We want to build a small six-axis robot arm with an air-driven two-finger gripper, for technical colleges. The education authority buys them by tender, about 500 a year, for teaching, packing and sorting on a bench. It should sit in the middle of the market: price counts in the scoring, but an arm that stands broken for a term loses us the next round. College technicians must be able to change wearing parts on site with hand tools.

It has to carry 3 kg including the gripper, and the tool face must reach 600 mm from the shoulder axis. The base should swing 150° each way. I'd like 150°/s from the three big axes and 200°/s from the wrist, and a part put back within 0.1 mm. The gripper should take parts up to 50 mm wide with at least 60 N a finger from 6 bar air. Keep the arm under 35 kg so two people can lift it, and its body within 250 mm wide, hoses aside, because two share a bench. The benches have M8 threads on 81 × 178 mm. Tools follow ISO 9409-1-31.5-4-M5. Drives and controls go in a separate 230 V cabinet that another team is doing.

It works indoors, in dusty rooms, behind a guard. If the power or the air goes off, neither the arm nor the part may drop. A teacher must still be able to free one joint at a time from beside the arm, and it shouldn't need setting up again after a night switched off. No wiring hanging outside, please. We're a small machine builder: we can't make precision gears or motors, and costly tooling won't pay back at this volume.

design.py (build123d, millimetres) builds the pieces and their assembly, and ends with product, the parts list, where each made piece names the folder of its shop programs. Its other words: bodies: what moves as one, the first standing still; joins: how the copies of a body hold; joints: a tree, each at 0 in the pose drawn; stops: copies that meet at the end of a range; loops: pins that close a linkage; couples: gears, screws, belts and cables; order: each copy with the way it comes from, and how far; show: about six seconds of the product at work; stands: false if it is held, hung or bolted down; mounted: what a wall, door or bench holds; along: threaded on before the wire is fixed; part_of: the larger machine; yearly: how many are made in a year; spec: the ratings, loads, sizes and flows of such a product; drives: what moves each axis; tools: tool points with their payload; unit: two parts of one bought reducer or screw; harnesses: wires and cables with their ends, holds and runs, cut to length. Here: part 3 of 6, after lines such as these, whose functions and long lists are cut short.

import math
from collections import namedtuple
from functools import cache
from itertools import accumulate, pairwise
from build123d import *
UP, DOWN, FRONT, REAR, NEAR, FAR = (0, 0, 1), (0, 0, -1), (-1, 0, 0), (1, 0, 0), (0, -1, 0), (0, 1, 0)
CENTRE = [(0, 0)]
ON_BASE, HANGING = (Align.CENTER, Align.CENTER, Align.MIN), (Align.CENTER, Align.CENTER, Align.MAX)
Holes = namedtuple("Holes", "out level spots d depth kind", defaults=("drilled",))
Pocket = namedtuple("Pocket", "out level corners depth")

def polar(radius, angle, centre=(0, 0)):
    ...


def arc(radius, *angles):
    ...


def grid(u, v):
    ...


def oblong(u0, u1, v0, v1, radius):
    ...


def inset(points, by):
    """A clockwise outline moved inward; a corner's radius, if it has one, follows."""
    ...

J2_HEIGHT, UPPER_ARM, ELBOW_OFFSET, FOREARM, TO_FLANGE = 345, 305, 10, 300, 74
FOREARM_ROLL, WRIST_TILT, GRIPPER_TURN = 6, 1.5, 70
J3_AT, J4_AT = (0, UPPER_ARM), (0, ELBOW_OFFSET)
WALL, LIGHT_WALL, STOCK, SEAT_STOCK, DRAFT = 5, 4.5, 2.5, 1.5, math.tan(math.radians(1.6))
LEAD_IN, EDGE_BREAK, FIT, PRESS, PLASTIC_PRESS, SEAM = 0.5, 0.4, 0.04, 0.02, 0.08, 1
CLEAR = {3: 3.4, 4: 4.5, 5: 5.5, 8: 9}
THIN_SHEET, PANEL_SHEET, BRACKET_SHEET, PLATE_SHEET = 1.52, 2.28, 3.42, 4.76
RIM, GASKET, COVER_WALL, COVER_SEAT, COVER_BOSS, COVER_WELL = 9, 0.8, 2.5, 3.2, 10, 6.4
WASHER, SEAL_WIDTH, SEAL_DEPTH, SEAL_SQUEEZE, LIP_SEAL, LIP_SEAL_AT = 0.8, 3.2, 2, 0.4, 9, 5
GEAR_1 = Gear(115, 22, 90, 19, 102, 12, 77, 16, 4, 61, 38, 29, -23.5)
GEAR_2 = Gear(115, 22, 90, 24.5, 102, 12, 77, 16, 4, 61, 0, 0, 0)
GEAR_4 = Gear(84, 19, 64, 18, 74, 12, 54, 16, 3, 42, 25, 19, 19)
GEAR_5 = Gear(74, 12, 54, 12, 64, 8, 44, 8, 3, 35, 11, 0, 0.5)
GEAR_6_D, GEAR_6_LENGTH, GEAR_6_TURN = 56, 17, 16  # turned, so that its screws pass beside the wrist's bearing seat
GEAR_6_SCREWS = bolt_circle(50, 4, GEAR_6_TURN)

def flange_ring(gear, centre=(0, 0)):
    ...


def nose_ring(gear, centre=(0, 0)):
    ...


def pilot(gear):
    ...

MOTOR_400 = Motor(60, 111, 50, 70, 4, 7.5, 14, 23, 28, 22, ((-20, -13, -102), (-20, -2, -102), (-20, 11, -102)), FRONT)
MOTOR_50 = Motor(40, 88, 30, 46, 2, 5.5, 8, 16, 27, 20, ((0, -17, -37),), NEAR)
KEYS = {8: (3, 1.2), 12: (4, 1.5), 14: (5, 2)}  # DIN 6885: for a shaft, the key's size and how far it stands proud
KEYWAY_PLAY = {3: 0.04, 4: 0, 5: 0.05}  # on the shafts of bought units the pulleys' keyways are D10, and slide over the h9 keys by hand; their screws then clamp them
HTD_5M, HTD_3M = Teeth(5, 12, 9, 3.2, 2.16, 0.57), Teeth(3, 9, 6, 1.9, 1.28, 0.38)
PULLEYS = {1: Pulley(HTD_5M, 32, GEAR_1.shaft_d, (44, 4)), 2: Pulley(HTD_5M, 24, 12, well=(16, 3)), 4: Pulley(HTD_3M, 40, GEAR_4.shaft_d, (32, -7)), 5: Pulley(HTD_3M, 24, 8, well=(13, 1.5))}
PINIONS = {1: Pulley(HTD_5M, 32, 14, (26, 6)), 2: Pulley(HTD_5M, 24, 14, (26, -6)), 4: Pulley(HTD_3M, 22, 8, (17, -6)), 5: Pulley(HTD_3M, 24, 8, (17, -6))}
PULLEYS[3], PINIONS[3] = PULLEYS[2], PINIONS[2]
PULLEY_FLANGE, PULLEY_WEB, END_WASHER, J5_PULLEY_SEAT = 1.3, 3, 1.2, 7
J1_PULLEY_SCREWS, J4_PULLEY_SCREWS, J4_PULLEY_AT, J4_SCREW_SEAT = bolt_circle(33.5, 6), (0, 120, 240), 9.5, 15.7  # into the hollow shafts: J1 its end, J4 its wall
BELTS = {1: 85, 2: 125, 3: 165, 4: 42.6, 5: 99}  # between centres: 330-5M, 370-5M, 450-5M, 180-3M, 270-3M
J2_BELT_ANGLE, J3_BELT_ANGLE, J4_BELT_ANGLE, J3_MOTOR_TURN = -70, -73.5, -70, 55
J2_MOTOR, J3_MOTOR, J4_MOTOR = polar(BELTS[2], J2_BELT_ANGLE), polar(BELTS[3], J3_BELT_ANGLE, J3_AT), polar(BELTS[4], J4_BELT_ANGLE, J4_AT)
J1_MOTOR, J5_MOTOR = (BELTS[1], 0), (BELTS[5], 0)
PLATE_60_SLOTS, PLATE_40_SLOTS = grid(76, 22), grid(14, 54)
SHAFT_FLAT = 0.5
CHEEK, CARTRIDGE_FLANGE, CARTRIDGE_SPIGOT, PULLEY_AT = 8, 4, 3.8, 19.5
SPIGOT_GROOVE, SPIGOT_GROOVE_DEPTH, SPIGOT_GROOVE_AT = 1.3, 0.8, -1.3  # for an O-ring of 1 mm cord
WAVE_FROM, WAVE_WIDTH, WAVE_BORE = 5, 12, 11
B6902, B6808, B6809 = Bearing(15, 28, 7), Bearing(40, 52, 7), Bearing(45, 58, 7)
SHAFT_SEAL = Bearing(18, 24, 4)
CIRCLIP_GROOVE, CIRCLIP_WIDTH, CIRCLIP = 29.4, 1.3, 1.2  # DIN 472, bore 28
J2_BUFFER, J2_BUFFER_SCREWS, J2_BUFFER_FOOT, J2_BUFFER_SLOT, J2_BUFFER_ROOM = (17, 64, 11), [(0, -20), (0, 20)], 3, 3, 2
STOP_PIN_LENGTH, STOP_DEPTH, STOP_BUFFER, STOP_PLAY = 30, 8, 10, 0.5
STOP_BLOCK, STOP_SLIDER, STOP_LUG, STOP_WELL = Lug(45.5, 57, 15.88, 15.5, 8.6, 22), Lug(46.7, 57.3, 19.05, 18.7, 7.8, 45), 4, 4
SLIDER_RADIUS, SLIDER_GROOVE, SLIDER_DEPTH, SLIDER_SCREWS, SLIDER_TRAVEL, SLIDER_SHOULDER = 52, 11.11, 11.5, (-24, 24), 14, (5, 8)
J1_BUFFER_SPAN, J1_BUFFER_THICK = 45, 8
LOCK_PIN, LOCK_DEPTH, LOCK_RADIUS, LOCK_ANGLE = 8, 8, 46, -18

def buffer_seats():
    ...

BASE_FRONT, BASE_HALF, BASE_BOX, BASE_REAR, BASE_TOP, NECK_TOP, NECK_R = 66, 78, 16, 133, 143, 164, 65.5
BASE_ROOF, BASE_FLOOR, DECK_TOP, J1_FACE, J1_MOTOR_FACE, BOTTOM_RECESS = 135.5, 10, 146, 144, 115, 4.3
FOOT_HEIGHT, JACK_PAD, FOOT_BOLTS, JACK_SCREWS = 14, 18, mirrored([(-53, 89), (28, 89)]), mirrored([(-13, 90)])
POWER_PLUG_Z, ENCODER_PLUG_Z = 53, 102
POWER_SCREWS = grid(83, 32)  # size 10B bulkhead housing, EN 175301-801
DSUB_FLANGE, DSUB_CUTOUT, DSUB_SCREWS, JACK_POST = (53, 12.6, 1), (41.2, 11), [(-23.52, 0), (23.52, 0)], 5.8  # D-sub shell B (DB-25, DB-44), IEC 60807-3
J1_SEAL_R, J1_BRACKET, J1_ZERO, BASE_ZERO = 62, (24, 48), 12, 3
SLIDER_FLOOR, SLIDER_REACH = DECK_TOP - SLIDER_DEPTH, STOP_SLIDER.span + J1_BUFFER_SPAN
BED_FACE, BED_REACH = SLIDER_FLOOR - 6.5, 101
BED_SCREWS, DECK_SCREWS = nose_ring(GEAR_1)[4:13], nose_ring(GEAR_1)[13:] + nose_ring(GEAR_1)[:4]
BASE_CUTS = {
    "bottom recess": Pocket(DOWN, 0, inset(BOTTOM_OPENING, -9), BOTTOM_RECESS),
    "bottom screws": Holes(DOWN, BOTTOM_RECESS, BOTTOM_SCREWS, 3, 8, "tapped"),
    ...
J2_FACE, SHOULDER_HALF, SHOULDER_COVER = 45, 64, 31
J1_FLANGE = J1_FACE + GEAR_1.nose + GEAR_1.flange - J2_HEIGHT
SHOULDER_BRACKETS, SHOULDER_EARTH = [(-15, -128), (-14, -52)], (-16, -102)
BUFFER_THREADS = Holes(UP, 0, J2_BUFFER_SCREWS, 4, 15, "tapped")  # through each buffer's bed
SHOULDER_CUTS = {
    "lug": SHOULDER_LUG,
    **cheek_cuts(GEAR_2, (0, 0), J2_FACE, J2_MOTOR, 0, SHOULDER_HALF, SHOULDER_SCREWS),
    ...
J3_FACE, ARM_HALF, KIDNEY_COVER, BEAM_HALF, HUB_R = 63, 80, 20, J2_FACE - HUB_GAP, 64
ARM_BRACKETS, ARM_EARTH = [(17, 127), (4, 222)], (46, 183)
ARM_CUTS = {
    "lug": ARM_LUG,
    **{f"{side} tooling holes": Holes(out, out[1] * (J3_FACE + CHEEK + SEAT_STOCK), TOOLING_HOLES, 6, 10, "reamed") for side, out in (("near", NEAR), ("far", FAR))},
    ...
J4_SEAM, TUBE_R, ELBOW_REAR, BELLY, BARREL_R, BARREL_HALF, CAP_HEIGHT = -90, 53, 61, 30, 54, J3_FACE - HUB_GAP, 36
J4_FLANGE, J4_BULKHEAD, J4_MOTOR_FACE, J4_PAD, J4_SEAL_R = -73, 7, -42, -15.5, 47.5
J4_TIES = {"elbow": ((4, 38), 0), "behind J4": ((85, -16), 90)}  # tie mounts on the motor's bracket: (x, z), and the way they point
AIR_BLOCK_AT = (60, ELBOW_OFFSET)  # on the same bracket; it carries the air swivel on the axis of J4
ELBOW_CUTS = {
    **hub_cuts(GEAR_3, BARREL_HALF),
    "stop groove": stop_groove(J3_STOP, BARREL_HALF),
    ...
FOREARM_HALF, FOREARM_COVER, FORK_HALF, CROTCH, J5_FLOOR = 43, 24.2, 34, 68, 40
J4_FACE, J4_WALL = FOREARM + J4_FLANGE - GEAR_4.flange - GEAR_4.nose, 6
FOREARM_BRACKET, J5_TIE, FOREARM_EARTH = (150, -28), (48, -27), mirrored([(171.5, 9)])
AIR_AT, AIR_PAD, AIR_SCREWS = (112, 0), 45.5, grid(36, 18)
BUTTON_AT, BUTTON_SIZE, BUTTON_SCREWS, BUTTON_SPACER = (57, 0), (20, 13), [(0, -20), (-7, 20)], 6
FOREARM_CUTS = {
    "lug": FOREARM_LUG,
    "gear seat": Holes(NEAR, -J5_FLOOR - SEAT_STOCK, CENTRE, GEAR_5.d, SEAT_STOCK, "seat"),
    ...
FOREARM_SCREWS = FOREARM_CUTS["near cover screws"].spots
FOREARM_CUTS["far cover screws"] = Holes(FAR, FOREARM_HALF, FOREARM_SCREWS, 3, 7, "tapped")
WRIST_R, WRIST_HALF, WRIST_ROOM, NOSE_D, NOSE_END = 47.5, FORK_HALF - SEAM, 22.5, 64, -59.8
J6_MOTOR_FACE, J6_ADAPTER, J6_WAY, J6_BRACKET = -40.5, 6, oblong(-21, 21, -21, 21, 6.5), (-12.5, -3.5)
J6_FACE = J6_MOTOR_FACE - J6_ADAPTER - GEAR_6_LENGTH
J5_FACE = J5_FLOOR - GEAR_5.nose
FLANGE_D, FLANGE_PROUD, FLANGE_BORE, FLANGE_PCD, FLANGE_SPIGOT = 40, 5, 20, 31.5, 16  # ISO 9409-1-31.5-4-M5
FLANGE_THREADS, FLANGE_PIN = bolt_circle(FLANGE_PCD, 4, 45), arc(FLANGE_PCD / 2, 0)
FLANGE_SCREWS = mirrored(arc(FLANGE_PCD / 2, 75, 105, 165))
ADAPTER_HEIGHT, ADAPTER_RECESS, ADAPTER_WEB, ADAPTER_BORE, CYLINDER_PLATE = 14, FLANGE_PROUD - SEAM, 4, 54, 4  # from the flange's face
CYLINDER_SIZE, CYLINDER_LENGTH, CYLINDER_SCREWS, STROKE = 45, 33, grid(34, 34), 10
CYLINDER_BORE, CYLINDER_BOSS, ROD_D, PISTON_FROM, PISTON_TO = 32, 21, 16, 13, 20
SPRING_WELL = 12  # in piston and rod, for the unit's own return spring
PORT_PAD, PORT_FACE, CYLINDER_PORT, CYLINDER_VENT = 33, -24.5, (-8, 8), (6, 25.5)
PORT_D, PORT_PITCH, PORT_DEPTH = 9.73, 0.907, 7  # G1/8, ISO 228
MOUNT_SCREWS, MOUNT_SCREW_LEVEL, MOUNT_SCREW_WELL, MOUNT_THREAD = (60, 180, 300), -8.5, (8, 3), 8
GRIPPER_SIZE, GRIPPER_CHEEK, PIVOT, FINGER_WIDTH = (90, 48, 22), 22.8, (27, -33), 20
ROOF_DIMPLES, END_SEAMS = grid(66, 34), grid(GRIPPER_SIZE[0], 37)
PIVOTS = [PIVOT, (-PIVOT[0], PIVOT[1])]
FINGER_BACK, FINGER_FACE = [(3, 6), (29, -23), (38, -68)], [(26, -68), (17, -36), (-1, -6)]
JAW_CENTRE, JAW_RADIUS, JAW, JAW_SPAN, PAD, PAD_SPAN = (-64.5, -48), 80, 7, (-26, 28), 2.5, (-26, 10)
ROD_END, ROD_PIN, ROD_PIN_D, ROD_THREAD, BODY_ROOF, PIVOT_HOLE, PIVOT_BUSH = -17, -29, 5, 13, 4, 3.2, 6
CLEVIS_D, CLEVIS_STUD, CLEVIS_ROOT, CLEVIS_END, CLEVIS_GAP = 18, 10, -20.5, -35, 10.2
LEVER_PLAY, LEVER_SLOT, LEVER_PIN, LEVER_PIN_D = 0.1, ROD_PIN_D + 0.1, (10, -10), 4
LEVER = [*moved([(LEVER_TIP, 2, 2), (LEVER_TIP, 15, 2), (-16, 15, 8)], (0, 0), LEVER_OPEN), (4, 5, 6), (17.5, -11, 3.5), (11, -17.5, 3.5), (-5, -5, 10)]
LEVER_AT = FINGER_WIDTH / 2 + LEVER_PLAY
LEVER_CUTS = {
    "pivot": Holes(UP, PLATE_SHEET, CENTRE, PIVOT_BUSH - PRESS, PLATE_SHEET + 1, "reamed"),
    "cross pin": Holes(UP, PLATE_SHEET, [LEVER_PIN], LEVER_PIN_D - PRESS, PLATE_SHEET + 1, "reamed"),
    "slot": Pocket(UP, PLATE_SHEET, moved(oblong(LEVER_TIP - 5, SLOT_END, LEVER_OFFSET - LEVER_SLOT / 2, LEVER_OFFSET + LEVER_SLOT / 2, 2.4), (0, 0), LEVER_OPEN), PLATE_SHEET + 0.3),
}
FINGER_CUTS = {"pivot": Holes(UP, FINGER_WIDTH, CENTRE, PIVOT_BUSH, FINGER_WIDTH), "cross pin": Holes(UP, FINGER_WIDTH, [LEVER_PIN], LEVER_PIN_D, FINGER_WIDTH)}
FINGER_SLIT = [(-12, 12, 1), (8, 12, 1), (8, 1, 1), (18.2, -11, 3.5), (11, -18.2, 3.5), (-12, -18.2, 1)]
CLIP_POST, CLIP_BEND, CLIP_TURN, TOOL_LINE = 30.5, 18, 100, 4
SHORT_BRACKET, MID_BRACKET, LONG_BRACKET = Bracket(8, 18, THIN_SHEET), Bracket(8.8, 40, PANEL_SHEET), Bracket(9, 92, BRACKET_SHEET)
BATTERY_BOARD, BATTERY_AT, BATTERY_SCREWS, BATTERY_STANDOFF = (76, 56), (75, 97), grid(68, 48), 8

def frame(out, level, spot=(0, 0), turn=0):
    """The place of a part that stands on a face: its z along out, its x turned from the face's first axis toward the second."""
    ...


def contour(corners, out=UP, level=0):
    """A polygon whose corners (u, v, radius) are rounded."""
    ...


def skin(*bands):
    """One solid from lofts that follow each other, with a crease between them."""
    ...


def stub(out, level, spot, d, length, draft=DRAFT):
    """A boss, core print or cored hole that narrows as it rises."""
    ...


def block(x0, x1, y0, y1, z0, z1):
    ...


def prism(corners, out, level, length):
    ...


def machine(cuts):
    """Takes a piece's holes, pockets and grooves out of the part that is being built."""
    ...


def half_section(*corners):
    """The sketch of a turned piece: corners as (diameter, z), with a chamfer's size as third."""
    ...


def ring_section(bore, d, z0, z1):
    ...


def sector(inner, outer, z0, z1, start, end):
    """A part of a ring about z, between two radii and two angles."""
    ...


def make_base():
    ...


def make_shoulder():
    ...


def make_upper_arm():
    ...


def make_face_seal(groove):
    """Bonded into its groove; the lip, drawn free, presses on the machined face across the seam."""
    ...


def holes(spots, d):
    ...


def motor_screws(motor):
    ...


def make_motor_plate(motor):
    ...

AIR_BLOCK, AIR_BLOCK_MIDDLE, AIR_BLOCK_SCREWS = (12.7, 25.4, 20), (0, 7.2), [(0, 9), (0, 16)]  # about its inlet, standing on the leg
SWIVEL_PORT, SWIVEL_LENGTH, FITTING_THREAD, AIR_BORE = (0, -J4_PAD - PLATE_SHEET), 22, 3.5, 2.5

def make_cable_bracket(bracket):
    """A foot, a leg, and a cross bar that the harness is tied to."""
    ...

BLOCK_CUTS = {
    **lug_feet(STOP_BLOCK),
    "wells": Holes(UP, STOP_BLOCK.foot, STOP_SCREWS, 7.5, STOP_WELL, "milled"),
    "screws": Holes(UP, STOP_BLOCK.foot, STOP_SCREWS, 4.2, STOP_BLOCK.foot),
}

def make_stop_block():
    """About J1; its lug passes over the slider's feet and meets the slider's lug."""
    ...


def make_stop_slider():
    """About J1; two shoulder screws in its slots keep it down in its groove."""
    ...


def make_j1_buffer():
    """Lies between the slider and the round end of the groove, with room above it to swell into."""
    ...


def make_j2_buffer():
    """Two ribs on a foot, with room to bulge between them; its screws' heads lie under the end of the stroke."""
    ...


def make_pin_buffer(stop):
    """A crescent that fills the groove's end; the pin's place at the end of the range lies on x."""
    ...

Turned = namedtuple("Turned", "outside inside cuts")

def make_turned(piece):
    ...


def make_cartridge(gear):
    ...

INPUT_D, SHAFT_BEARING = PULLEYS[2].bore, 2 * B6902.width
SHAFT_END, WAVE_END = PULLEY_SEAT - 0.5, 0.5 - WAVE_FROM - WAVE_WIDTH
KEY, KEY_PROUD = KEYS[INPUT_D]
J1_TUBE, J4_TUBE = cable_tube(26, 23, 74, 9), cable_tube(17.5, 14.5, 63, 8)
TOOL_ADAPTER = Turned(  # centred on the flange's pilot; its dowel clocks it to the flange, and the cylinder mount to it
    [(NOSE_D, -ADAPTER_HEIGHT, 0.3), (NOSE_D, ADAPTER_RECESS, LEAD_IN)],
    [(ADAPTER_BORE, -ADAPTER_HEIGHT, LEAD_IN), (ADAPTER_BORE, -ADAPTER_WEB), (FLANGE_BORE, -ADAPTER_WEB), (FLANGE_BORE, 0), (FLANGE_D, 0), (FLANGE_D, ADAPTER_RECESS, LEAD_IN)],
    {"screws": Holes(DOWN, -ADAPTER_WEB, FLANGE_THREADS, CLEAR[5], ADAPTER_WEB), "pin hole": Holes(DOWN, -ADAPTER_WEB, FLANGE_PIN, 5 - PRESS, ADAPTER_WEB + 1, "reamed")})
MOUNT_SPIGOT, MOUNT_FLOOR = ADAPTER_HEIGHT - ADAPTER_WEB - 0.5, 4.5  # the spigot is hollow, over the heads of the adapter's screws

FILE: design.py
CYLINDER_MOUNT = Turned(
    [(NOSE_D, -CYLINDER_PLATE, LEAD_IN), (NOSE_D, 0, 0.3), (ADAPTER_BORE - FIT, 0), (ADAPTER_BORE - FIT, MOUNT_SPIGOT, LEAD_IN)],
    [(20, -CYLINDER_PLATE), (20, MOUNT_FLOOR), (41, MOUNT_FLOOR), (41, MOUNT_SPIGOT, 0.3)],
    {"cylinder screws": Holes(DOWN, -CYLINDER_PLATE, CYLINDER_SCREWS, 4, 8.5, "tapped"), "pin hole": Holes(DOWN, -CYLINDER_PLATE, FLANGE_PIN, 5 + FIT / 2, CYLINDER_PLATE + MOUNT_FLOOR + 1, "reamed")})


def radial(angle, radius, z):
    """A place on a cylinder, its z pointing outward."""
    return Rot(0, 0, angle) * frame(REAR, radius, (0, z))


def make_tool_adapter():
    with BuildPart() as part:
        add(make_turned(TOOL_ADAPTER))
        with Locations(*[radial(angle, NOSE_D / 2, MOUNT_SCREW_LEVEL) for angle in MOUNT_SCREWS]):
            CounterBoreHole(2.1, MOUNT_SCREW_WELL[0] / 2, MOUNT_SCREW_WELL[1], 7)
    return part.part


def make_cylinder_mount():
    with BuildPart() as part:
        add(make_turned(CYLINDER_MOUNT))
        with Locations(*[radial(angle, ADAPTER_BORE / 2, ADAPTER_HEIGHT + MOUNT_SCREW_LEVEL) for angle in MOUNT_SCREWS]):
            Hole(2, MOUNT_THREAD + 2.5)
    return part.part


# ================================================================ bought parts
def tip_radius(pulley):
    return round(pulley.form.pitch * pulley.teeth / 2 / math.pi - pulley.form.pitch_line, 2)


def hub_span(pulley):
    length = pulley.hub[1]
    return (length, 0) if length < 0 else (pulley.form.width, pulley.form.width + length)


def set_screw_size(pulley):
    return 4 if pulley.form is HTD_5M else 3


def set_screws(pulley):
    """The places of a motor pulley's set screws: one on the key, and one square to it on the shaft."""
    top, z = pulley.bore / 2 + set_screw_size(pulley), sum(hub_span(pulley)) / 2
    return [radial(180, top + KEYS[pulley.bore][1], z), radial(90, top, z)]


def hub_screws(pulley):
    return [radial(angle, J4_SCREW_SEAT, sum(hub_span(pulley)) / 2) for angle in J4_PULLEY_SCREWS]


@cache
def make_pulley(pulley):
    """Hobbed HTD pulley with one flange; the two of a belt face each other. The radii of the tooth tips are left off"""
    form, d = pulley.form, 2 * tip_radius(pulley)
    with BuildPart() as part:
        revolve(half_section((0, 0), (d + 4, 0), (d + 4, PULLEY_FLANGE), (d, PULLEY_FLANGE), (d, form.width, 0.3), (0, form.width)), Axis.Z)
        with BuildSketch(Plane.XY.offset(PULLEY_FLANGE)):
            with PolarLocations(d / 2 - form.depth + form.groove, pulley.teeth, 180 / pulley.teeth):
                SlotOverall(2 * form.groove, form.groove)
        extrude(amount=form.width, mode=Mode.SUBTRACT)
        if pulley.hub:
            revolve(ring_section(0, pulley.hub[0], *hub_span(pulley)), Axis.Z)
        if pulley.well:
            Cylinder(pulley.well[0] / 2, pulley.well[1], align=ON_BASE, mode=Mode.SUBTRACT)
        Hole(pulley.bore / 2)
        if pulley.bore in KEYS:
            key, proud = KEYS[pulley.bore]
            Box(pulley.bore / 2 + proud + 0.2, key + KEYWAY_PLAY[key], 4 * form.width, align=(Align.MAX, Align.CENTER, Align.CENTER), mode=Mode.SUBTRACT)
        if pulley in PINIONS.values():
            with Locations(*set_screws(pulley)):
                Hole(set_screw_size(pulley) / 2, set_screw_size(pulley) + 1)
        if pulley is PULLEYS[1]:
            end = hub_span(pulley)[1]
            with BuildSketch(Plane.XY.offset(end)):
                Circle(pulley.bore / 2)
                holes(CENTRE, GEAR_1.bore - 1)
                holes(J1_PULLEY_SCREWS, 3.2)
            extrude(amount=-PULLEY_WEB)
        if pulley is PULLEYS[4]:
            with Locations(*hub_screws(pulley)):
                Cylinder(3, 1, align=ON_BASE, mode=Mode.SUBTRACT)
                Hole(1.55, 5)
    return part.part


@cache
def make_round(*corners):
    with BuildPart() as part:
        revolve(half_section(*corners), Axis.Z)
    return part.part


def make_ring(bore, d, height):
    return make_round((bore, 0), (d, 0), (d, height), (bore, height))


def make_dowel(d, length):
    return make_round((0, 0), (d, 0, 0.4), (d, length, 0.4), (0, length))


def make_lock_plug():
    """Closes the hole of a locking pin; its head lies on z = 0."""
    d = LOCK_PIN + PLASTIC_PRESS
    return make_round((0, -6), (d, -6, LEAD_IN), (d, 0), (11, 0), (11, 1.2), (0, 1.2))


@cache
def make_screw(d, length, head="cap"):
    across, high, key = {"cap": {3: (5.5, 3, 2.5), 4: (7, 4, 3), 5: (8.5, 5, 4), 6: (10, 6, 5), 8: (13, 8, 6)}, "button": {3: (5.7, 1.65, 2), 4: (7.6, 2.2, 2.5), 5: (9.5, 2.75, 3)},
                         "set": {3: (3, 0, 1.5), 4: (4, 0, 2), 6: (6, 0, 3)}}[head][d]
    crown = {"cap": [(across, 0), (across, high, d / 10)], "button": [(across, 0), (across, d / 10), (0.8 * across, 2 * high / 3), (across / 2, high)], "set": []}[head]
    with BuildPart() as part:
        revolve(half_section((0, -length), (d, -length, 0.12 * d), (d, 0), *crown, (0, high)), Axis.Z)
        with BuildSketch(Plane.XY.offset(high)):
            RegularPolygon(key / 2, 6, major_radius=False)
        extrude(amount=-0.6 * key, mode=Mode.SUBTRACT)
    return part.part


@cache
def make_shoulder_screw():
    """The end of its shoulder lies on z = 0."""
    d, length = SLIDER_SHOULDER
    with BuildPart() as part:
        revolve(half_section((0, -8), (4, -8, 0.5), (4, 0), (d, 0), (d, length), (9, length), (9, length + 4, 0.4), (0, length + 4)), Axis.Z)
        with BuildSketch(Plane.XY.offset(length + 4)):
            RegularPolygon(1.25, 6, major_radius=False)
        extrude(amount=-2, mode=Mode.SUBTRACT)
    return part.part


def make_table_bolt():
    """Its length inside the table is left off"""
    return make_screw(8, FOOT_HEIGHT - 1)


@cache
def make_nut(d, flats, height):
    with BuildPart() as part:
        with BuildSketch():
            RegularPolygon(flats / 2, 6, major_radius=False)
            holes(CENTRE, d)
        extrude(amount=height)
    return part.part


@cache
def make_o_ring(bore, cord=1.5):
    with BuildPart() as part:
        Torus((bore + cord) / 2, cord / 2)
    return part.part


def raceway(bearing, wall):
    d, middle = bearing.bore + wall, bearing.width / 2
    return [(d, 0), (d, middle - 1), (d + 1.2, middle), (d, middle + 1), (d, bearing.width)]


def make_inner_ring(bearing):
    return make_round((bearing.bore, bearing.width, 0.3), (bearing.bore, 0, 0.3), *raceway(bearing, 4.1))


def make_outer_ring(bearing):
    return make_round((bearing.d, bearing.width, 0.3), (bearing.d, 0, 0.3), *raceway(bearing, 4.16))


def make_lip_seal(bore, d, width):
    return make_round((bore, 0), (d, 0), (d, width), (d - 3, width), (d - 3, 1.5), (bore + 4, 1.5), (bore + 3, width - 1), (bore, width - 1))


def make_shaft_seal(seal=SHAFT_SEAL):
    bore, d, width = seal
    return make_round((bore, 0.5), (bore + 1.5, 0.5), (bore + 2, width - 1), (d - 2, width - 1), (d - 2, 0), (d, 0), (d, width), (bore + 1, width), (bore, 1.5))


def make_circlip():
    with BuildPart() as part:
        revolve(ring_section(23.6, CIRCLIP_GROOVE, -CIRCLIP, 0), Axis.Z, 320)
    return part.part


def make_clinch_nut(d, shank, across, height):
    return make_round((d, -0.9), (shank, -0.9), (shank, 0), (across, 0), (across, height), (d, height))


@cache
def make_key():
    with BuildPart() as part:
        add(prism(oblong(-KEY / 2, KEY / 2, SHAFT_END - 8, SHAFT_END, 0), REAR, -INPUT_D / 2 - KEY_PROUD, KEY))
    return part.part


def belt_loop(first, second, centres):
    """The outline round two circles of these radii."""
    turn = math.degrees(math.acos((first - second) / centres))
    a, b = arc(first, turn, 180, -turn), [polar(second, angle, (centres, 0)) for angle in (-turn, 0, turn)]
    return Face(Wire([Edge.make_three_point_arc(*a), Edge.make_line(a[2], b[0]), Edge.make_three_point_arc(*b), Edge.make_line(b[2], a[0])]))


def make_belt(k):
    """Its back; the teeth lie in the pulleys' grooves"""
    form, first, second = PULLEYS[k].form, tip_radius(PULLEYS[k]), tip_radius(PINIONS[k])
    with BuildPart() as part:
        with BuildSketch(Plane.XY.offset((PULLEY_FLANGE + form.width - form.belt) / 2)):
            add(belt_loop(first + 0.35 * form.pitch, second + 0.35 * form.pitch, BELTS[k]))
            add(belt_loop(first, second, BELTS[k]), mode=Mode.SUBTRACT)
        extrude(amount=form.belt)
    return part.part


def o_ring_bore(gear):
    return gear.outer_pcd - 12


def make_circular_spline(gear):
    """With the inner ring of the crossed roller bearing; a sealed unit is closed round its shaft."""
    race, cup = gear.nose + gear.flange * 0.35, gear.wave_d + 1.4
    mouth = [(cup, 4), (gear.shaft_d + 0.1, 4), (gear.shaft_d + 0.1, 0)] if gear.shaft else [(cup, 4), (pilot(gear), 4), (pilot(gear), 0)]
    with BuildPart() as part:
        revolve(half_section((gear.nose_d - FIT, 0, 0.3), (gear.nose_d - FIT, race - 1.5), (gear.nose_d + 3, race), (gear.nose_d - FIT, race + 1.5),
                             (gear.nose_d - FIT, gear.nose + gear.flange * 0.7), (cup, gear.nose + gear.flange * 0.7), *mouth), Axis.Z)
        with Locations(*nose_ring(gear)):
            Hole(gear.screw / 2, 3 * gear.screw)
    return part.part


def make_flexspline(gear):
    """Hat, flange and outer bearing ring, with the groove of the O-ring."""
    race, top, hat, bore = gear.nose + gear.flange * 0.35, gear.nose + gear.flange, gear.nose + gear.flange * 0.7 + 0.5, gear.nose_d + FIT
    hole = gear.shaft_d + 0.1 * bool(gear.shaft)
    with BuildPart() as part:
        revolve(half_section((bore, gear.nose), (gear.d - FIT, gear.nose, 0.3), (gear.d - FIT, top, LEAD_IN), (hole, top), (hole, hat), (gear.wave_d + 0.1, hat), (gear.wave_d + 0.1, WAVE_FROM),
                             (gear.wave_d + 1.3, WAVE_FROM), (gear.wave_d + 1.3, hat), (bore, hat), (bore, race + 1.5), (bore + 3.04, race), (bore, race - 1.5)), Axis.Z)
        with Locations(*flange_ring(gear)):
            Hole(gear.screw / 2 + 0.25)
        if gear is not GEAR_5:
            revolve(ring_section(o_ring_bore(gear) - 0.5, o_ring_bore(gear) + 3.5, top - 1.15, top), Axis.Z, mode=Mode.SUBTRACT)
    return part.part


def shaft_key(d, z0, z1):
    key, proud = KEYS[d]
    return block(-d / 2 - proud, key - proud - d / 2, (FIT - key) / 2, (key - FIT) / 2, z0, z1)


J4_SHAFT_SCREWS = GEAR_4.nose + GEAR_4.flange + J4_PULLEY_AT + PULLEYS[4].hub[1] / 2
J5_SHOULDER = GEAR_5.nose + GEAR_5.flange + GEAR_5.shaft


def make_wave_generator(gear):
    top = gear.nose + gear.flange
    with BuildPart() as part:
        revolve(ring_section(gear.bore, gear.wave_d, WAVE_FROM, WAVE_FROM + min(WAVE_WIDTH, gear.nose - 2)), Axis.Z)
        if gear.shaft:
            low, high = (gear.shaft, top - 1) if gear.shaft < 0 else (1, top + gear.shaft)
            revolve(ring_section(gear.bore, gear.shaft_d - FIT / 2, low, high), Axis.Z)
        if gear is GEAR_1:
            with Locations(*[(*spot, gear.shaft) for spot in J1_PULLEY_SCREWS]):
                Hole(1.5, 6)
        elif gear is GEAR_4:
            with Locations(*[radial(angle, gear.shaft_d / 2, J4_SHAFT_SCREWS) for angle in J4_PULLEY_SCREWS]):
                Hole(1.5, 4)
        elif gear is GEAR_5:
            revolve(ring_section(3, PULLEYS[5].bore - FIT / 2, J5_SHOULDER, J5_SHOULDER + J5_PULLEY_SEAT), Axis.Z)
            add(shaft_key(PULLEYS[5].bore, J5_SHOULDER, J5_SHOULDER + J5_PULLEY_SEAT))
        else:
            with BuildSketch():
                Circle(WAVE_BORE / 2)
                with Locations((-WAVE_BORE / 2 - FIT / 2, 0)):
                    Rectangle(2, WAVE_BORE, mode=Mode.SUBTRACT)
            extrude(amount=top, mode=Mode.SUBTRACT)
    return part.part


def make_cup_housing():
    with BuildPart() as part:
        revolve(half_section((36, 0), (GEAR_6_D - FIT, 0, 0.3), (GEAR_6_D - FIT, GEAR_6_LENGTH, 0.3), (41, GEAR_6_LENGTH), (41, 14), (44, 12.5), (41, 11), (41, 8.5), (36, 8.5)), Axis.Z)
        revolve(ring_section(37.5, 41.5, 0, 1.15), Axis.Z, mode=Mode.SUBTRACT)
        with Locations(*GEAR_6_SCREWS):
            Hole(CLEAR[3] / 2)
    return part.part


def make_cup_output():
    with BuildPart() as part:
        revolve(half_section((35.1, 1), (35.9, 1), (35.9, 9), (40.9, 9), (40.9, 11), (43.9, 12.5), (40.9, 14), (40.9, GEAR_6_LENGTH), (FLANGE_SPIGOT, GEAR_6_LENGTH),
                             (FLANGE_SPIGOT, GEAR_6_LENGTH - 2.5), (0, GEAR_6_LENGTH - 2.5), (0, 11), (22, 11), (22, 9), (35.1, 9)), Axis.Z)
        with Locations(*[(*spot, GEAR_6_LENGTH) for spot in FLANGE_SCREWS]):
            Hole(1.5, 7)
    return part.part


def make_cup_generator():
    with BuildPart() as part:
        revolve(half_section((8, 1), (35, 1), (35, 5.5), (16, 5.5), (16, 10), (8, 10)), Axis.Z)
        with Locations(radial(0, 8, 7.8)):
            Hole(1.5, 8)
    return part.part


def motor_section(motor, z0, z1, smaller=0):
    """A length of a motor's square frame, with the ways for its screws down the corners."""
    half = motor.frame / 2 - smaller
    ways = [Rot(0, 0, 45 + 90 * k) * prism(oblong(motor.pcd / 2 - 4, motor.pcd, -4, 4, 3.9), UP, z0, z1 - z0) for k in range(4)]
    return prism(oblong(-half, half, -half, half, motor.frame / 9), UP, z0, z1 - z0) - ways


def rotor_span(motor):
    return motor.brake + motor.encoder + 4 - motor.length, -motor.flange - 3


LEAD_CLAMP = frame(NEAR, -MOTOR_50.frame / 2, (J6_BRACKET[0], J6_MOTOR_FACE - J6_BRACKET[1]))  # a thread beside the flying leads


def lead_outlet():
    x, y, z = MOTOR_50.sockets[0]
    return block(x - 3.5, x + 3.5, -MOTOR_50.frame / 2, y, z - 8.5, z + 8.5)


@cache
def make_stator(motor):
    half = motor.frame / 2
    with BuildPart() as part:
        add(prism(oblong(-half, half, -half, half, motor.frame / 9), DOWN, 0, motor.flange))
        add(motor_section(motor, motor.brake + motor.encoder - motor.length, -motor.flange))
        Cylinder((motor.pilot - FIT) / 2, 2.5, align=ON_BASE)
        with Locations(*motor_screws(motor)):
            Hole(CLEAR[4] / 2)
        Hole(motor.shaft_d / 2 + 0.02)
        revolve(ring_section(0, half + 0.6, *rotor_span(motor)), Axis.Z, mode=Mode.SUBTRACT)
        if motor is MOTOR_50:
            add(lead_outlet(), mode=Mode.SUBTRACT)
            with Locations(LEAD_CLAMP):
                Hole(1.5, 6)
    return part.part


@cache
def make_rotor(motor):
    low, high = rotor_span(motor)
    with BuildPart() as part:
        revolve(ring_section(0, motor.shaft_d - FIT / 2, motor.encoder - 5 - motor.length, motor.shaft), Axis.Z)
        revolve(ring_section(0, motor.frame / 2, low + 0.1, high - 0.1), Axis.Z)
        if motor is MOTOR_50:
            add(block(4 - SHAFT_FLAT, 5, -4, 4, J6_ADAPTER + 1, motor.shaft), mode=Mode.SUBTRACT)
        else:
            add(shaft_key(motor.shaft_d, 4, motor.shaft - 0.5))
    return part.part


@cache
def make_brake(motor):
    with BuildPart() as part:
        add(motor_section(motor, motor.encoder - motor.length, motor.brake + motor.encoder - motor.length, 0.3))
        Hole(motor.shaft_d / 2 + 0.3, motor.length)
        if motor is MOTOR_50:
            add(lead_outlet(), mode=Mode.SUBTRACT)
    return part.part


@cache
def make_encoder(motor):
    top = motor.encoder - motor.length
    with BuildPart() as part:
        add(motor_section(motor, -motor.length, top, 4))
        revolve(ring_section(0, motor.shaft_d + 1, top - 6, top), Axis.Z, mode=Mode.SUBTRACT)
        if motor.socket_out == FRONT:
            add(block(-motor.frame, motor.sockets[0][0], -30, 30, -motor.length, top - 3), mode=Mode.SUBTRACT)
    return part.part


@cache
def make_tie_mount():
    with BuildPart() as part:
        add(block(-4, 13, -4.5, 4.5, 0, 2.5))
        add(block(4, 13, -3, 3, 0, 5.5))
        add(block(6, 11, -5, 5, 1, 4), mode=Mode.SUBTRACT)
        Hole(CLEAR[3] / 2)
    return part.part


def make_keeper(tail):
    """An eye with a coated tail that is bent by hand."""
    with BuildPart() as part:
        revolve(ring_section(CLEAR[3], 9.4, 0, 3), Axis.Z)
        with BuildLine() as path:
            Spline([(*spot, 1.5) for spot in tail])
        with BuildSketch(Plane(path.line @ 0, z_dir=path.line % 0)):
            Circle(1.3)
        sweep(path=path.line)
    return part.part

# The plugs stand on the rear panel: x across, y up, z away from it.
def make_power_housing():
    with BuildPart() as part:
        add(prism(oblong(-46.5, 46.5, -21.5, 21.5, 4), UP, 0, 4))
        add(prism(oblong(-36.5, 36.5, -21.5, 21.5, 5), UP, 4, 21))
        with Locations(frame(REAR, 0, (0, 16))):
            Cylinder(3, 80)
        add(prism(oblong(-32, 32, -17, 17, 2), UP, 0, 25), mode=Mode.SUBTRACT)
        add([stub(UP, 0, spot, CLEAR[4], 4, 0) for spot in POWER_SCREWS], mode=Mode.SUBTRACT)
    return part.part


def make_power_insert():
    with BuildPart() as part:
        add(prism(oblong(-32, 32, -17, 17, 2), UP, 12, 13))
        add(prism(oblong(-36, 36, -21, 21, 5), UP, 25, 2))
    return part.part


def make_power_hood():
    with BuildPart() as part:
        add(skin([contour(oblong(-36.5, 36.5, -21.5, 21.5, 5), UP, 27), contour(oblong(-34, 34, -21, 21, 8), UP, 68)]))
        revolve(ring_section(0, 41, 68, 82), Axis.Z)
        with Locations(frame(REAR, 0, (0, 40))):
            Cylinder(3.5, 80)
    return part.part


def make_power_latch():
    with BuildPart() as part:
        for x in (-37.9, 36.6):
            add(prism([(7, 8, 6), (7, 22, 5), (-8, 28, 3), (-3.5, 36, 1), (-3.5, 44, 1), (3, 48, 1), (-8, 50, 3), (-29, 35, 3), (-29, 22, 3)], REAR, x, 1.3))
        add(block(-37.9, 37.9, -29, -27.5, 25, 33))
        with Locations(frame(REAR, 0, (0, 16))):
            Hole(3.02, 45)
        with Locations(frame(REAR, 0, (-11.5, 26))):
            Hole(1.75, 45)
    return part.part


def make_latch_handle():
    with BuildPart() as part:
        add(prism([(-29, 8, 1), (-29, 58, 6), (-23, 69, 1), (-37, 70, 8), (-37, 50, 10), (-33, 40, 10), (-33, 8, 1)], REAR, -33, 66))
    return part.part


def make_power_gland():
    with BuildPart() as part:
        revolve(half_section((0, 82), (32, 82), (32, 90), (36, 90), (36, 112, 5), (0, 112)), Axis.Z)
        for z, length in ((82, 5), (91, 14)):
            with BuildSketch(Plane.XY.offset(z)):
                RegularPolygon(18.2, 6, major_radius=False)
            extrude(amount=length)
    return part.part


DSUB_SHELL, HOOD_EAR = [(-20, 4.2, 2.5), (20, 4.2, 2.5), (18.5, -4.2, 2.5), (-18.5, -4.2, 2.5)], 36
HOOD_FACE = DSUB_FLANGE[2] + JACK_POST


def make_encoder_socket():
    with BuildPart() as part:
        with BuildSketch():
            RectangleRounded(*DSUB_FLANGE[:2], 1)
            holes(DSUB_SCREWS, 3.1)
        extrude(amount=DSUB_FLANGE[2])
        add(prism(DSUB_SHELL, UP, 0, HOOD_FACE))
        add(prism(inset(DSUB_SHELL, -0.5), DOWN, 0, 4))
    return part.part


@cache
def make_jack_post():
    with BuildPart() as part:
        add(make_nut(3, 5, JACK_POST))
        Cylinder(1.5, 7, align=HANGING)
        Cylinder(1.5, 1, align=ON_BASE)
    return part.part


def make_encoder_hood():
    """Its two lock screws lie in grooves down its sides."""
    with BuildPart() as part:
        add(prism([(-28, HOOD_FACE, 1), (-28, 44, 4), (-13, 54, 2), (13, 54, 2), (28, 44, 4), (28, HOOD_FACE, 1)], FAR, -11, 22))
        fillet(part.edges().filter_by(Plane.XZ), 0.9)
        extrude(Face(contour(inset(DSUB_SHELL, -0.6), UP, HOOD_FACE), [contour(inset(DSUB_SHELL, -0.05), UP, HOOD_FACE)]), JACK_POST - 0.5, dir=DOWN)
        revolve(ring_section(0, 18, 54, 98), Axis.Z)
        with Locations(*[(0, 0, 57 + 4 * k) for k in range(11)]):
            Cylinder(10.6, 2.2)
        with Locations(*[(*spot, HOOD_FACE + HOOD_EAR) for spot in DSUB_SCREWS]):
            Hole(CLEAR[3] / 2, HOOD_EAR)
            Box(9.2, 24, 20, align=ON_BASE, mode=Mode.SUBTRACT)
        with Locations(*[(math.copysign(28, x), y, HOOD_FACE + HOOD_EAR / 2) for x, y in DSUB_SCREWS]):
            Box(9, 5, HOOD_EAR - 10, mode=Mode.SUBTRACT)
    return part.part


def make_air_inlet():
    return make_round((AIR_BORE, -6), (10, -6), (10, PANEL_SHEET), (14, PANEL_SHEET), (14, 6), (10, 6), (10, 11), (AIR_BORE, 11))


def make_air_fitting(thread, screwed, rise, lean):
    """Push-in elbow: a thread, a hexagon, and an outlet that leans toward its x."""
    with BuildPart() as part:
        Cylinder(thread / 2, screwed, align=HANGING)
        with BuildSketch():
            RegularPolygon(thread / 2 + 2, 6, major_radius=False)
        extrude(amount=3)
        Cylinder(4, rise, align=ON_BASE)
        with Locations(Pos(0, 0, rise) * Rot(0, lean, 0) * Pos(0, 0, -4.5)):
            Cylinder(5, 22.5, align=ON_BASE)
        with Locations((0, 0, rise + AIR_BORE / 2)):
            Hole(AIR_BORE / 2, rise + screwed + AIR_BORE)
        with Locations(Pos(0, 0, rise) * Rot(0, lean, 0)):
            Cylinder(AIR_BORE / 2, 20, align=ON_BASE, mode=Mode.SUBTRACT)
    return part.part


def make_swivel_stem():
    with BuildPart() as part:
        Cylinder(2.5, FITTING_THREAD, align=HANGING)
        with BuildSketch():
            RegularPolygon(4, 6, major_radius=False)
        extrude(amount=3.5)
        Cylinder(2.5, 11, align=ON_BASE)
        Hole(AIR_BORE / 2)
    return part.part


def make_swivel_sleeve():
    """Runs on the stem in ball bearings, and turns with the tube that is pushed into it."""
    return make_round((5.06, 3.6), (11, 3.6, 0.5), (11, SWIVEL_LENGTH, 1), (AIR_BORE, SWIVEL_LENGTH), (AIR_BORE, 11.1), (5.06, 11.1))


# ================================================================ gripper
def make_cylinder_body():
    half, top = CYLINDER_SIZE / 2, PISTON_TO + STROKE
    with BuildPart() as part:
        with BuildSketch():
            RectangleRounded(CYLINDER_SIZE, CYLINDER_SIZE, 4)
            with Locations((-half, 0)):
                RectangleRounded(2 * (-PORT_FACE - half), PORT_PAD, 1.5)
            holes(CYLINDER_SCREWS, CLEAR[5])
            with Locations(*grid(12, CYLINDER_SIZE)):  # sensor grooves
                Rectangle(4, 7, mode=Mode.SUBTRACT)
        extrude(amount=CYLINDER_LENGTH)
        Cylinder(CYLINDER_BOSS / 2, 2, align=HANGING)
        revolve(half_section((0, -BODY_ROOF), (ROD_D + 0.06, -BODY_ROOF), (ROD_D + 0.06, PISTON_FROM - 3), (26, PISTON_FROM - 3), (26, PISTON_FROM), (CYLINDER_BORE, PISTON_FROM),
                             (CYLINDER_BORE, top), (0, top)), Axis.Z, mode=Mode.SUBTRACT)
        add([stub(REAR, PORT_FACE, spot, PORT_D, PORT_DEPTH, 0) for spot in (CYLINDER_PORT, CYLINDER_VENT)], mode=Mode.SUBTRACT)
        add([stub(REAR, PORT_FACE + PORT_DEPTH, spot, 2, 9, 0) for spot in ((CYLINDER_PORT[0], PISTON_FROM - 1.5), (CYLINDER_VENT[0], top - 0.7))], mode=Mode.SUBTRACT)  # passages, under and over the piston
    return part.part


def make_piston():
    with BuildPart() as part:
        revolve(half_section((8, ROD_END), (ROD_D, ROD_END), (ROD_D, PISTON_FROM), (CYLINDER_BORE - 0.06, PISTON_FROM), (CYLINDER_BORE - 0.06, PISTON_TO),
                             (SPRING_WELL, PISTON_TO), (SPRING_WELL, 0), (0, 0), (0, ROD_END + ROD_THREAD), (8, ROD_END + ROD_THREAD)), Axis.Z)
        with Locations(*[(side * ROD_D / 2, 0, ROD_END) for side in (-1, 1)]):  # spanner flats
            Box(2, ROD_D, 5, align=ON_BASE, mode=Mode.SUBTRACT)
    return part.part


def make_breather():
    with BuildPart() as part:
        Cylinder(PORT_D / 2, 5, align=HANGING)
        add(make_nut(8, 12, 3))
        Cylinder(4, 2.5, align=ON_BASE)
    return part.part


CLEVIS = Turned([(CLEVIS_D, CLEVIS_END, 1), (CLEVIS_D, ROD_END, LEAD_IN), (8, ROD_END), (8, ROD_END + CLEVIS_STUD, 0.8)], None,
                {"gap": Pocket(DOWN, CLEVIS_END, oblong(-CLEVIS_D, CLEVIS_D, -CLEVIS_GAP / 2, CLEVIS_GAP / 2, 4), CLEVIS_ROOT - CLEVIS_END),
                 "pin hole": Holes(NEAR, -CLEVIS_D / 2, [(0, ROD_PIN)], ROD_PIN_D - PRESS, CLEVIS_D + 1, "reamed")})
CLEVIS_RELIEF = (6.2, 2)  # diameter and width, at the root of the M8 thread


def make_clevis():
    with BuildPart() as part:
        add(make_turned(CLEVIS))
        revolve(ring_section(CLEVIS_RELIEF[0], 9, ROD_END, ROD_END + CLEVIS_RELIEF[1]), Axis.Z, mode=Mode.SUBTRACT)
    return part.part


CLIP_GUIDE = Pos(11, -13.5, CLIP_POST - 5) * Rot(0, 0, -20)
CLIP_EYES = {name: CLIP_GUIDE * Pos(0, 0, CLIP_BEND) * Rot(0, angle, 0) * Pos(0, 0, -CLIP_BEND) * Rot(0, 90, 0) for name, angle in (("clip in", 0), ("clip out", CLIP_TURN))}


def make_line_clip():
    """A post in a screw well of the forearm cover; its two eyes turn the tool line aside, out of the wrist's swing."""
    with BuildPart() as part:
        revolve(half_section((0, 0), (6, 0), (6, CLIP_POST - 11), (9, CLIP_POST - 9), (9, CLIP_POST), (0, CLIP_POST)), Axis.Z)
        add(CLIP_GUIDE * prism([(2.5, -3, 1), (-21, -3, 6), (-21, 23.5, 1), (-14, 23.5, 1), (-11, 7, 10), (2.5, 3.5, 1)], FAR, 2.6, 3))
        with Locations(*CLIP_EYES.values()):
            Cylinder(TOOL_LINE / 2 + 2.2, 4)
            Hole(TOOL_LINE / 2, 4)
        Hole(CLEAR[3] / 2)
    return part.part


def make_gripper_body():
    length, width, height = GRIPPER_SIZE
    reach, low = PIVOT[0] + 8, PIVOT[1] - 7
    with BuildPart() as part:
        Box(length, width, height, align=HANGING)
        chamfer(part.edges().filter_by(Axis.Z), 2)
        cheek = [(-length / 2, -height, 0), (length / 2, -height, 0), (length / 2, -28, 2), (reach, low, 6), (-reach, low, 6), (-length / 2, -28, 2)]
        add(prism(cheek, FAR, -GRIPPER_CHEEK, 2 * GRIPPER_CHEEK))
        slot = FINGER_WIDTH / 2 + 0.3
        add([block(-reach, reach, -slot, slot, low, -BODY_ROOF), block(-length, length, -slot, slot, low, -height - 1)], mode=Mode.SUBTRACT)
        with BuildSketch(Plane.XY.offset(-BODY_ROOF)):
            for x, y in CYLINDER_SCREWS[:2]:
                SlotCenterPoint((x, 0), (x, y), 9.3)
        extrude(amount=low, mode=Mode.SUBTRACT)
        Hole(CYLINDER_BOSS / 2 + 0.15)
        with Locations(*ROOF_DIMPLES):
            Hole(3.5, 2)
        with Locations(*END_SEAMS):
            Box(1.2, 0.8, height, align=HANGING, mode=Mode.SUBTRACT)
        with Locations(*CYLINDER_SCREWS):
            Hole(CLEAR[4] / 2)
        with Locations(*[frame(NEAR, 0, pivot) for pivot in PIVOTS]):
            Hole(PIVOT_HOLE / 2)
        with Locations(*[frame(out, out[0] * length / 2, (0, -height / 2)) for out in (FRONT, REAR)]):
            Hole(2, 7)
    return part.part


def jaw_band(inner, outer, z0, z1, span):
    return Pos(*JAW_CENTRE) * sector(inner, outer, z0, z1, *span)


@cache
def make_finger():
    """About its pivot, lying on its side; the slit in its root takes the steel lever."""
    with BuildPart() as part:
        with BuildSketch():
            with BuildLine():
                ThreePointArc(*FINGER_BACK)
                Line(FINGER_BACK[-1], FINGER_FACE[0])
                ThreePointArc(*FINGER_FACE)
                Line(FINGER_FACE[-1], FINGER_BACK[0])
            make_face()
            Circle(7)
        extrude(amount=FINGER_WIDTH, dir=UP)
        add(jaw_band(JAW_RADIUS, JAW_RADIUS + JAW, 0, FINGER_WIDTH, JAW_SPAN))
        fillet(part.edges().filter_by(Axis.Z).sort_by_distance((JAW_CENTRE[0] + JAW_RADIUS + JAW, JAW_CENTRE[1], 0))[0], 1)
        fillet(part.edges().filter_by(Axis.Z).sort_by(Axis.Y)[:2], 1)
        add(prism(FINGER_SLIT, UP, LEVER_AT - LEVER_PLAY, 5), mode=Mode.SUBTRACT)
        machine(FINGER_CUTS)
    return part.part


def lever_blank():
    return prism(LEVER, UP, 0, PLATE_SHEET)


@cache
def make_finger_lever():
    """About the finger's pivot; its fork takes the rod's pin, and is greased."""
    with BuildPart() as part:
        add(lever_blank())
        machine(LEVER_CUTS)
    return part.part


@cache
def make_finger_pad():
    with BuildPart() as part:
        add(jaw_band(JAW_RADIUS - PAD, JAW_RADIUS, 1, FINGER_WIDTH - 1, PAD_SPAN))
    return part.part


# ================================================================ places
GROUND = Location()
AT_J2 = Pos(0, 0, J2_HEIGHT)
AT_J3 = AT_J2 * Pos(0, 0, UPPER_ARM)
AT_J5 = AT_J3 * Pos(-FOREARM, 0, ELBOW_OFFSET) * Rot(-FOREARM_ROLL, 0, 0)
AT_WRIST = AT_J5 * Rot(0, WRIST_TILT, 0)
AT_FLANGE = AT_WRIST * frame(DOWN, J6_FACE, turn=GRIPPER_TURN)
AT_TOOL = AT_WRIST * frame(UP, -TO_FLANGE, turn=GRIPPER_TURN)
AT_GRIPPER = AT_TOOL * Pos(0, 0, -ADAPTER_HEIGHT - CYLINDER_PLATE - CYLINDER_LENGTH)
AT_FINGERS = [AT_GRIPPER * Rot(0, 0, turn) * frame(NEAR, FINGER_WIDTH / 2, PIVOT) for turn in (0, 180)]
AT_PANEL = frame(REAR, BASE_REAR)
AT_POWER, AT_ENCODER = (AT_PANEL * Pos(0, z, PANEL_SHEET) for z in (POWER_PLUG_Z, ENCODER_PLUG_Z))
AT_BATTERY = frame(NEAR, BASE_HALF + PANEL_SHEET - BATTERY_STANDOFF, BATTERY_AT)
AT_BUTTON = AT_J5 * frame(NEAR, -J5_FLOOR - BUTTON_SPACER, BUTTON_AT)
AT_AIR = AT_J5 * frame(UP, AIR_PAD, AIR_AT, 180)
AT_FITTING = AT_AIR * frame(UP, PLATE_SHEET, turn=-75)
AT_OUTLET = AT_FITTING * Pos(0, 0, 8) * Rot(0, 45, 0) * Pos(0, 0, 18)
AT_PORT = AT_GRIPPER * frame(FRONT, PORT_FACE, CYLINDER_PORT, 90)
AT_MOUTH = AT_PORT * Pos(0, 0, 7) * Rot(0, 45, 0) * Pos(0, 0, 18)
AT_CLIP = AT_J5 * frame(NEAR, -FOREARM_HALF - GASKET - COVER_SEAT, FOREARM_SCREWS[0])
AT_GEAR = {1: frame(UP, J1_FACE), 2: AT_J2 * frame(FAR, -J2_FACE), 3: AT_J3 * frame(FAR, -J3_FACE), 4: AT_J3 * frame(REAR, J4_FACE - FOREARM, J4_AT),
           5: AT_J5 * frame(NEAR, -J5_FACE), 6: AT_WRIST * frame(DOWN, J6_MOTOR_FACE - J6_ADAPTER)}
AT_SLIDER, AT_BLOCK = frame(UP, SLIDER_FLOOR, turn=180), AT_GEAR[1] * frame(DOWN, GEAR_1.nose)
AT_INPUT = {2: AT_J2 * frame(NEAR, -J2_FACE, turn=J2_BELT_ANGLE), 3: AT_J3 * frame(NEAR, -J3_FACE, turn=J3_BELT_ANGLE)}
AT_MOTOR = {1: frame(UP, J1_MOTOR_FACE, J1_MOTOR, -90), 2: AT_J2 * frame(NEAR, -J2_FACE - CHEEK, J2_MOTOR), 3: AT_J2 * frame(NEAR, -J3_FACE - CHEEK, J3_MOTOR, J3_MOTOR_TURN),
            4: AT_J3 * frame(FRONT, J4_MOTOR_FACE, J4_MOTOR, -90), 5: AT_J5 * frame(NEAR, -J5_FLOOR, J5_MOTOR, 180), 6: AT_WRIST * frame(DOWN, J6_MOTOR_FACE)}
AT_AXLE = {2: AT_J2 * frame(FAR, J2_FACE + CHEEK), 3: AT_J3 * frame(FAR, J3_FACE + CHEEK), 5: AT_J5 * frame(FAR, J5_FLOOR)}
AT_BEARING = {2: AT_J2 * frame(FAR, BEAM_HALF - B6808.width), 3: AT_J3 * frame(FAR, BARREL_HALF - B6808.width), 5: AT_J5 * frame(FAR, WRIST_HALF - B6809.width)}
# A gear's pulley has its x toward the motor; the motor's pulley is turned over and faces it.
FLANGE_OUT = Rot(180, 0, 0)
AT_PULLEY = {1: frame(DOWN, J1_FACE + GEAR_1.shaft + hub_span(PULLEYS[1])[1] - PULLEY_WEB), **{k: AT_INPUT[k] * Pos(0, 0, PULLEY_AT + HTD_5M.width) * FLANGE_OUT for k in AT_INPUT},
             4: AT_J3 * frame(REAR, J4_FLANGE + J4_PULLEY_AT, J4_AT, J4_BELT_ANGLE), 5: AT_GEAR[5] * Pos(0, 0, J5_SHOULDER + HTD_3M.width) * FLANGE_OUT}
AT_PINION = {k: AT_PULLEY[k] * Pos(centres, 0, PULLEYS[k].form.width + PULLEY_FLANGE) * Rot(0, 180, 0) for k, centres in BELTS.items()}
AT_ROTOR = {k: Plane(AT_MOTOR[k].position, x_dir=Plane(AT_PINION[k]).x_dir, z_dir=Plane(AT_MOTOR[k]).z_dir).location for k in BELTS} | {6: AT_MOTOR[6]}
AT_BRACKET = {"base": frame(DOWN, BASE_ROOF, J1_BRACKET, -90),
              "above J1": AT_J2 * frame(NEAR, J2_FACE + CHEEK + MID_BRACKET.sheet, SHOULDER_BRACKETS[0]),
              "below J2": AT_J2 * frame(FAR, J2_FACE + CHEEK, SHOULDER_BRACKETS[1]),
              "above J2": AT_J2 * frame(NEAR, J3_FACE + CHEEK + MID_BRACKET.sheet, ARM_BRACKETS[0]),
              "below J3": AT_J2 * frame(FAR, J3_FACE + CHEEK, ARM_BRACKETS[1], 12),
              "forearm": AT_J5 * frame(NEAR, J5_FLOOR + SEAT_STOCK + MID_BRACKET.sheet, FOREARM_BRACKET, 90),
              "wrist": AT_WRIST * frame(FAR, MOTOR_50.frame / 2, J6_BRACKET)}
AT_TIE = {**{name: AT_J3 * frame(FAR, J4_PAD + PLATE_SHEET, *at) for name, at in J4_TIES.items()}, "before J5": AT_J5 * frame(FAR, J5_FLOOR + SEAT_STOCK, J5_TIE)}
AT_AIR_BLOCK = AT_J3 * frame(FAR, J4_PAD + PLATE_SHEET, AIR_BLOCK_AT)
AT_SWIVEL, AT_FEED = AT_AIR_BLOCK * frame(FRONT, -AIR_BLOCK[0] / 2, SWIVEL_PORT), AT_AIR_BLOCK * frame(UP, AIR_BLOCK[2], turn=-120)
AT_FEED_MOUTH = AT_FEED * Pos(0, 0, 9) * Rot(0, 90, 0) * Pos(0, 0, 18)
EARTHED = [(AT_J2, SHOULDER_CUTS), (AT_J2, ARM_CUTS), (AT_J3, ELBOW_CUTS), (AT_J5, FOREARM_CUTS), (GROUND, BASE_CUTS)]


def each(link, out, level, spots, piece):
    """A copy on each spot of a face."""
    return [link * frame(out, level, spot) * piece for spot in spots]


def over(link, cut, grip, piece):
    """A copy over each hole of a feature, grip above its face."""
    return each(link, cut.out, cut.level + grip * sum(cut.out), cut.spots, piece)


def groove_floor(groove):
    return frame(groove.out, groove.level, groove.centre) * Pos(0, 0, -groove.depth)


def pinion_screws(k):
    size = set_screw_size(PINIONS[k])
    return [AT_PINION[k] * place * make_screw(size, size, "set") for place in set_screws(PINIONS[k])]


def pin_buffers(link, stop, half):
    """One in each end of the stop groove; the first is turned over."""
    back, forward = stop.travel
    places = frame(NEAR, half - STOP_PLAY, turn=90 - back), frame(FAR, half - STOP_DEPTH, turn=90 - forward)
    return [link * place * make_pin_buffer(stop) for place in places]


def spot(place, *at):
    return list((place * Pos(*at)).position)


def way(place, direction):
    return list(((place * Pos(*direction)).position - place.position).normalized())


if __name__ == "__main__":
    assembly = Compound(children=[
        # Base and J1
        GROUND * make_base(),  # Base-1
        *[AT_SLIDER * place * make_j1_buffer() for place in (GROUND, frame(DOWN, J1_BUFFER_THICK))],  # J1 buffer
        AT_SLIDER * make_stop_slider(),  # Stop slider-1
        *over(GROUND, BASE_CUTS["stop screws"], 0, make_shoulder_screw()),  # Shoulder screw
        GROUND * groove_floor(BASE_CUTS["seal groove"]) * make_face_seal(BASE_CUTS["seal groove"]),  # J1 face seal-1
        AT_J2 * make_shoulder(),  # Shoulder-1
        AT_J2 * Pos(0, 0, J1_FLANGE) * make_turned(J1_TUBE),  # J1 cable tube-1
        AT_GEAR[1] * Pos(0, 0, GEAR_1.nose + GEAR_1.flange - 0.57) * make_o_ring(o_ring_bore(GEAR_1)),  # O-ring 90-1
        AT_GEAR[1] * make_circular_spline(GEAR_1),  # J1 circular spline-1
        AT_GEAR[1] * make_flexspline(GEAR_1),  # J1 flexspline-1
        AT_GEAR[1] * make_wave_generator(GEAR_1),  # J1 wave generator-1
        *each(AT_GEAR[1], DOWN, GEAR_1.nose, flange_ring(GEAR_1)[:-2], make_screw(4, 30)),  # Cap screw M4x30
        AT_BLOCK * make_stop_block(),  # Stop block-1
        *over(AT_BLOCK, BLOCK_CUTS["wells"], -STOP_WELL, make_screw(4, 35)),  # Cap screw M4x35
        AT_PULLEY[1] * make_pulley(PULLEYS[1]),  # Pulley 5M32 bore 38-1
        *each(AT_PULLEY[1], UP, hub_span(PULLEYS[1])[1], J1_PULLEY_SCREWS, make_screw(3, 8)),  # Pulley screw M3x8
        *each(GROUND, DOWN, BED_FACE, BED_SCREWS, make_screw(4, 25)),  # Cap screw M4x25
        *over(GROUND, BASE_CUTS["deck screw seats"], -SEAT_STOCK, make_screw(4, 16)),  # Cap screw M4x16
        AT_PULLEY[1] * make_belt(1),  # J1 belt-1
        AT_MOTOR[1] * make_motor_plate(MOTOR_400),  # Motor plate 60-1
        AT_MOTOR[1] * make_stator(MOTOR_400),  # 400 W motor stator-1
        AT_ROTOR[1] * make_rotor(MOTOR_400),  # 400 W motor rotor-1
        AT_MOTOR[1] * make_brake(MOTOR_400),  # 400 W motor brake-1
        AT_MOTOR[1] * make_encoder(MOTOR_400),  # 400 W motor encoder-1
        *each(AT_MOTOR[1], DOWN, -MOTOR_400.flange, motor_screws(MOTOR_400), make_screw(4, 12)),  # Cap screw M4x12
        AT_PINION[1] * make_pulley(PINIONS[1]),  # Pulley 5M32 bore 14-1
        *pinion_screws(1),  # Set screw M4x4
        *each(AT_MOTOR[1], DOWN, 0, PLATE_60_SLOTS, make_ring(4.3, 9, WASHER)),  # Washer M4
        *each(AT_MOTOR[1], DOWN, -WASHER, PLATE_60_SLOTS, make_screw(4, 16)),  # Cap screw M4x16
        AT_BRACKET["base"] * make_cable_bracket(LONG_BRACKET),  # Long cable bracket-1
        AT_BRACKET["base"] * Pos(0, 0, LONG_BRACKET.sheet) * make_screw(3, 8),  # Cap screw M3x8-1
        # Upper arm and J2
        AT_J2 * make_upper_arm(),  # Upper arm-1
        *[AT_J2 * seat * make_j2_buffer() for seat in buffer_seats()],  # J2 buffer
        *[washer for seat in buffer_seats() for washer in over(AT_J2 * seat, BUFFER_THREADS, J2_BUFFER_FOOT, make_ring(4.3, 9, WASHER))],  # Buffer washer
        *[screw for seat in buffer_seats() for screw in over(AT_J2 * seat, BUFFER_THREADS, J2_BUFFER_FOOT + WASHER, make_screw(4, 10, "button"))],  # Buffer screw
        AT_GEAR[2] * Pos(0, 0, GEAR_2.nose + GEAR_2.flange - 0.57) * make_o_ring(o_ring_bore(GEAR_2)),  # O-ring 90-2
        AT_GEAR[2] * make_circular_spline(GEAR_2),  # J2 circular spline-1
        AT_GEAR[2] * make_flexspline(GEAR_2),  # J2 flexspline-1
        *over(AT_J2, ARM_CUTS["flange screws"], GEAR_2.flange, make_screw(4, 30)),  # Cap screw M4x30
        AT_GEAR[2] * Pos(0, 0, LIP_SEAL_AT) * make_lip_seal(GEAR_2.nose_d, GEAR_2.d, LIP_SEAL),  # J2 lip seal-1
        AT_J2 * frame(NEAR, -J2_FACE) * make_cartridge(GEAR_2),  # J2 cartridge-1
        AT_INPUT[2] * Pos(0, 0, SPIGOT_GROOVE_AT - SPIGOT_GROOVE / 2) * make_o_ring(pilot(GEAR_2) - 2, 1),  # O-ring 62x1-1
        AT_INPUT[2] * Pos(0, 0, PULLEY_AT - 1 - SHAFT_SEAL.width) * make_shaft_seal(),  # Shaft seal-1
        AT_INPUT[2] * Pos(0, 0, B6902.width) * make_inner_ring(B6902),  # Bearing 6902 inner ring-1
        AT_INPUT[2] * Pos(0, 0, B6902.width) * make_outer_ring(B6902),  # Bearing 6902 outer ring-1
        AT_INPUT[2] * make_inner_ring(B6902),  # Bearing 6902 inner ring-2
        AT_INPUT[2] * make_outer_ring(B6902),  # Bearing 6902 outer ring-2
        AT_INPUT[2] * make_circlip(),  # Circlip-1
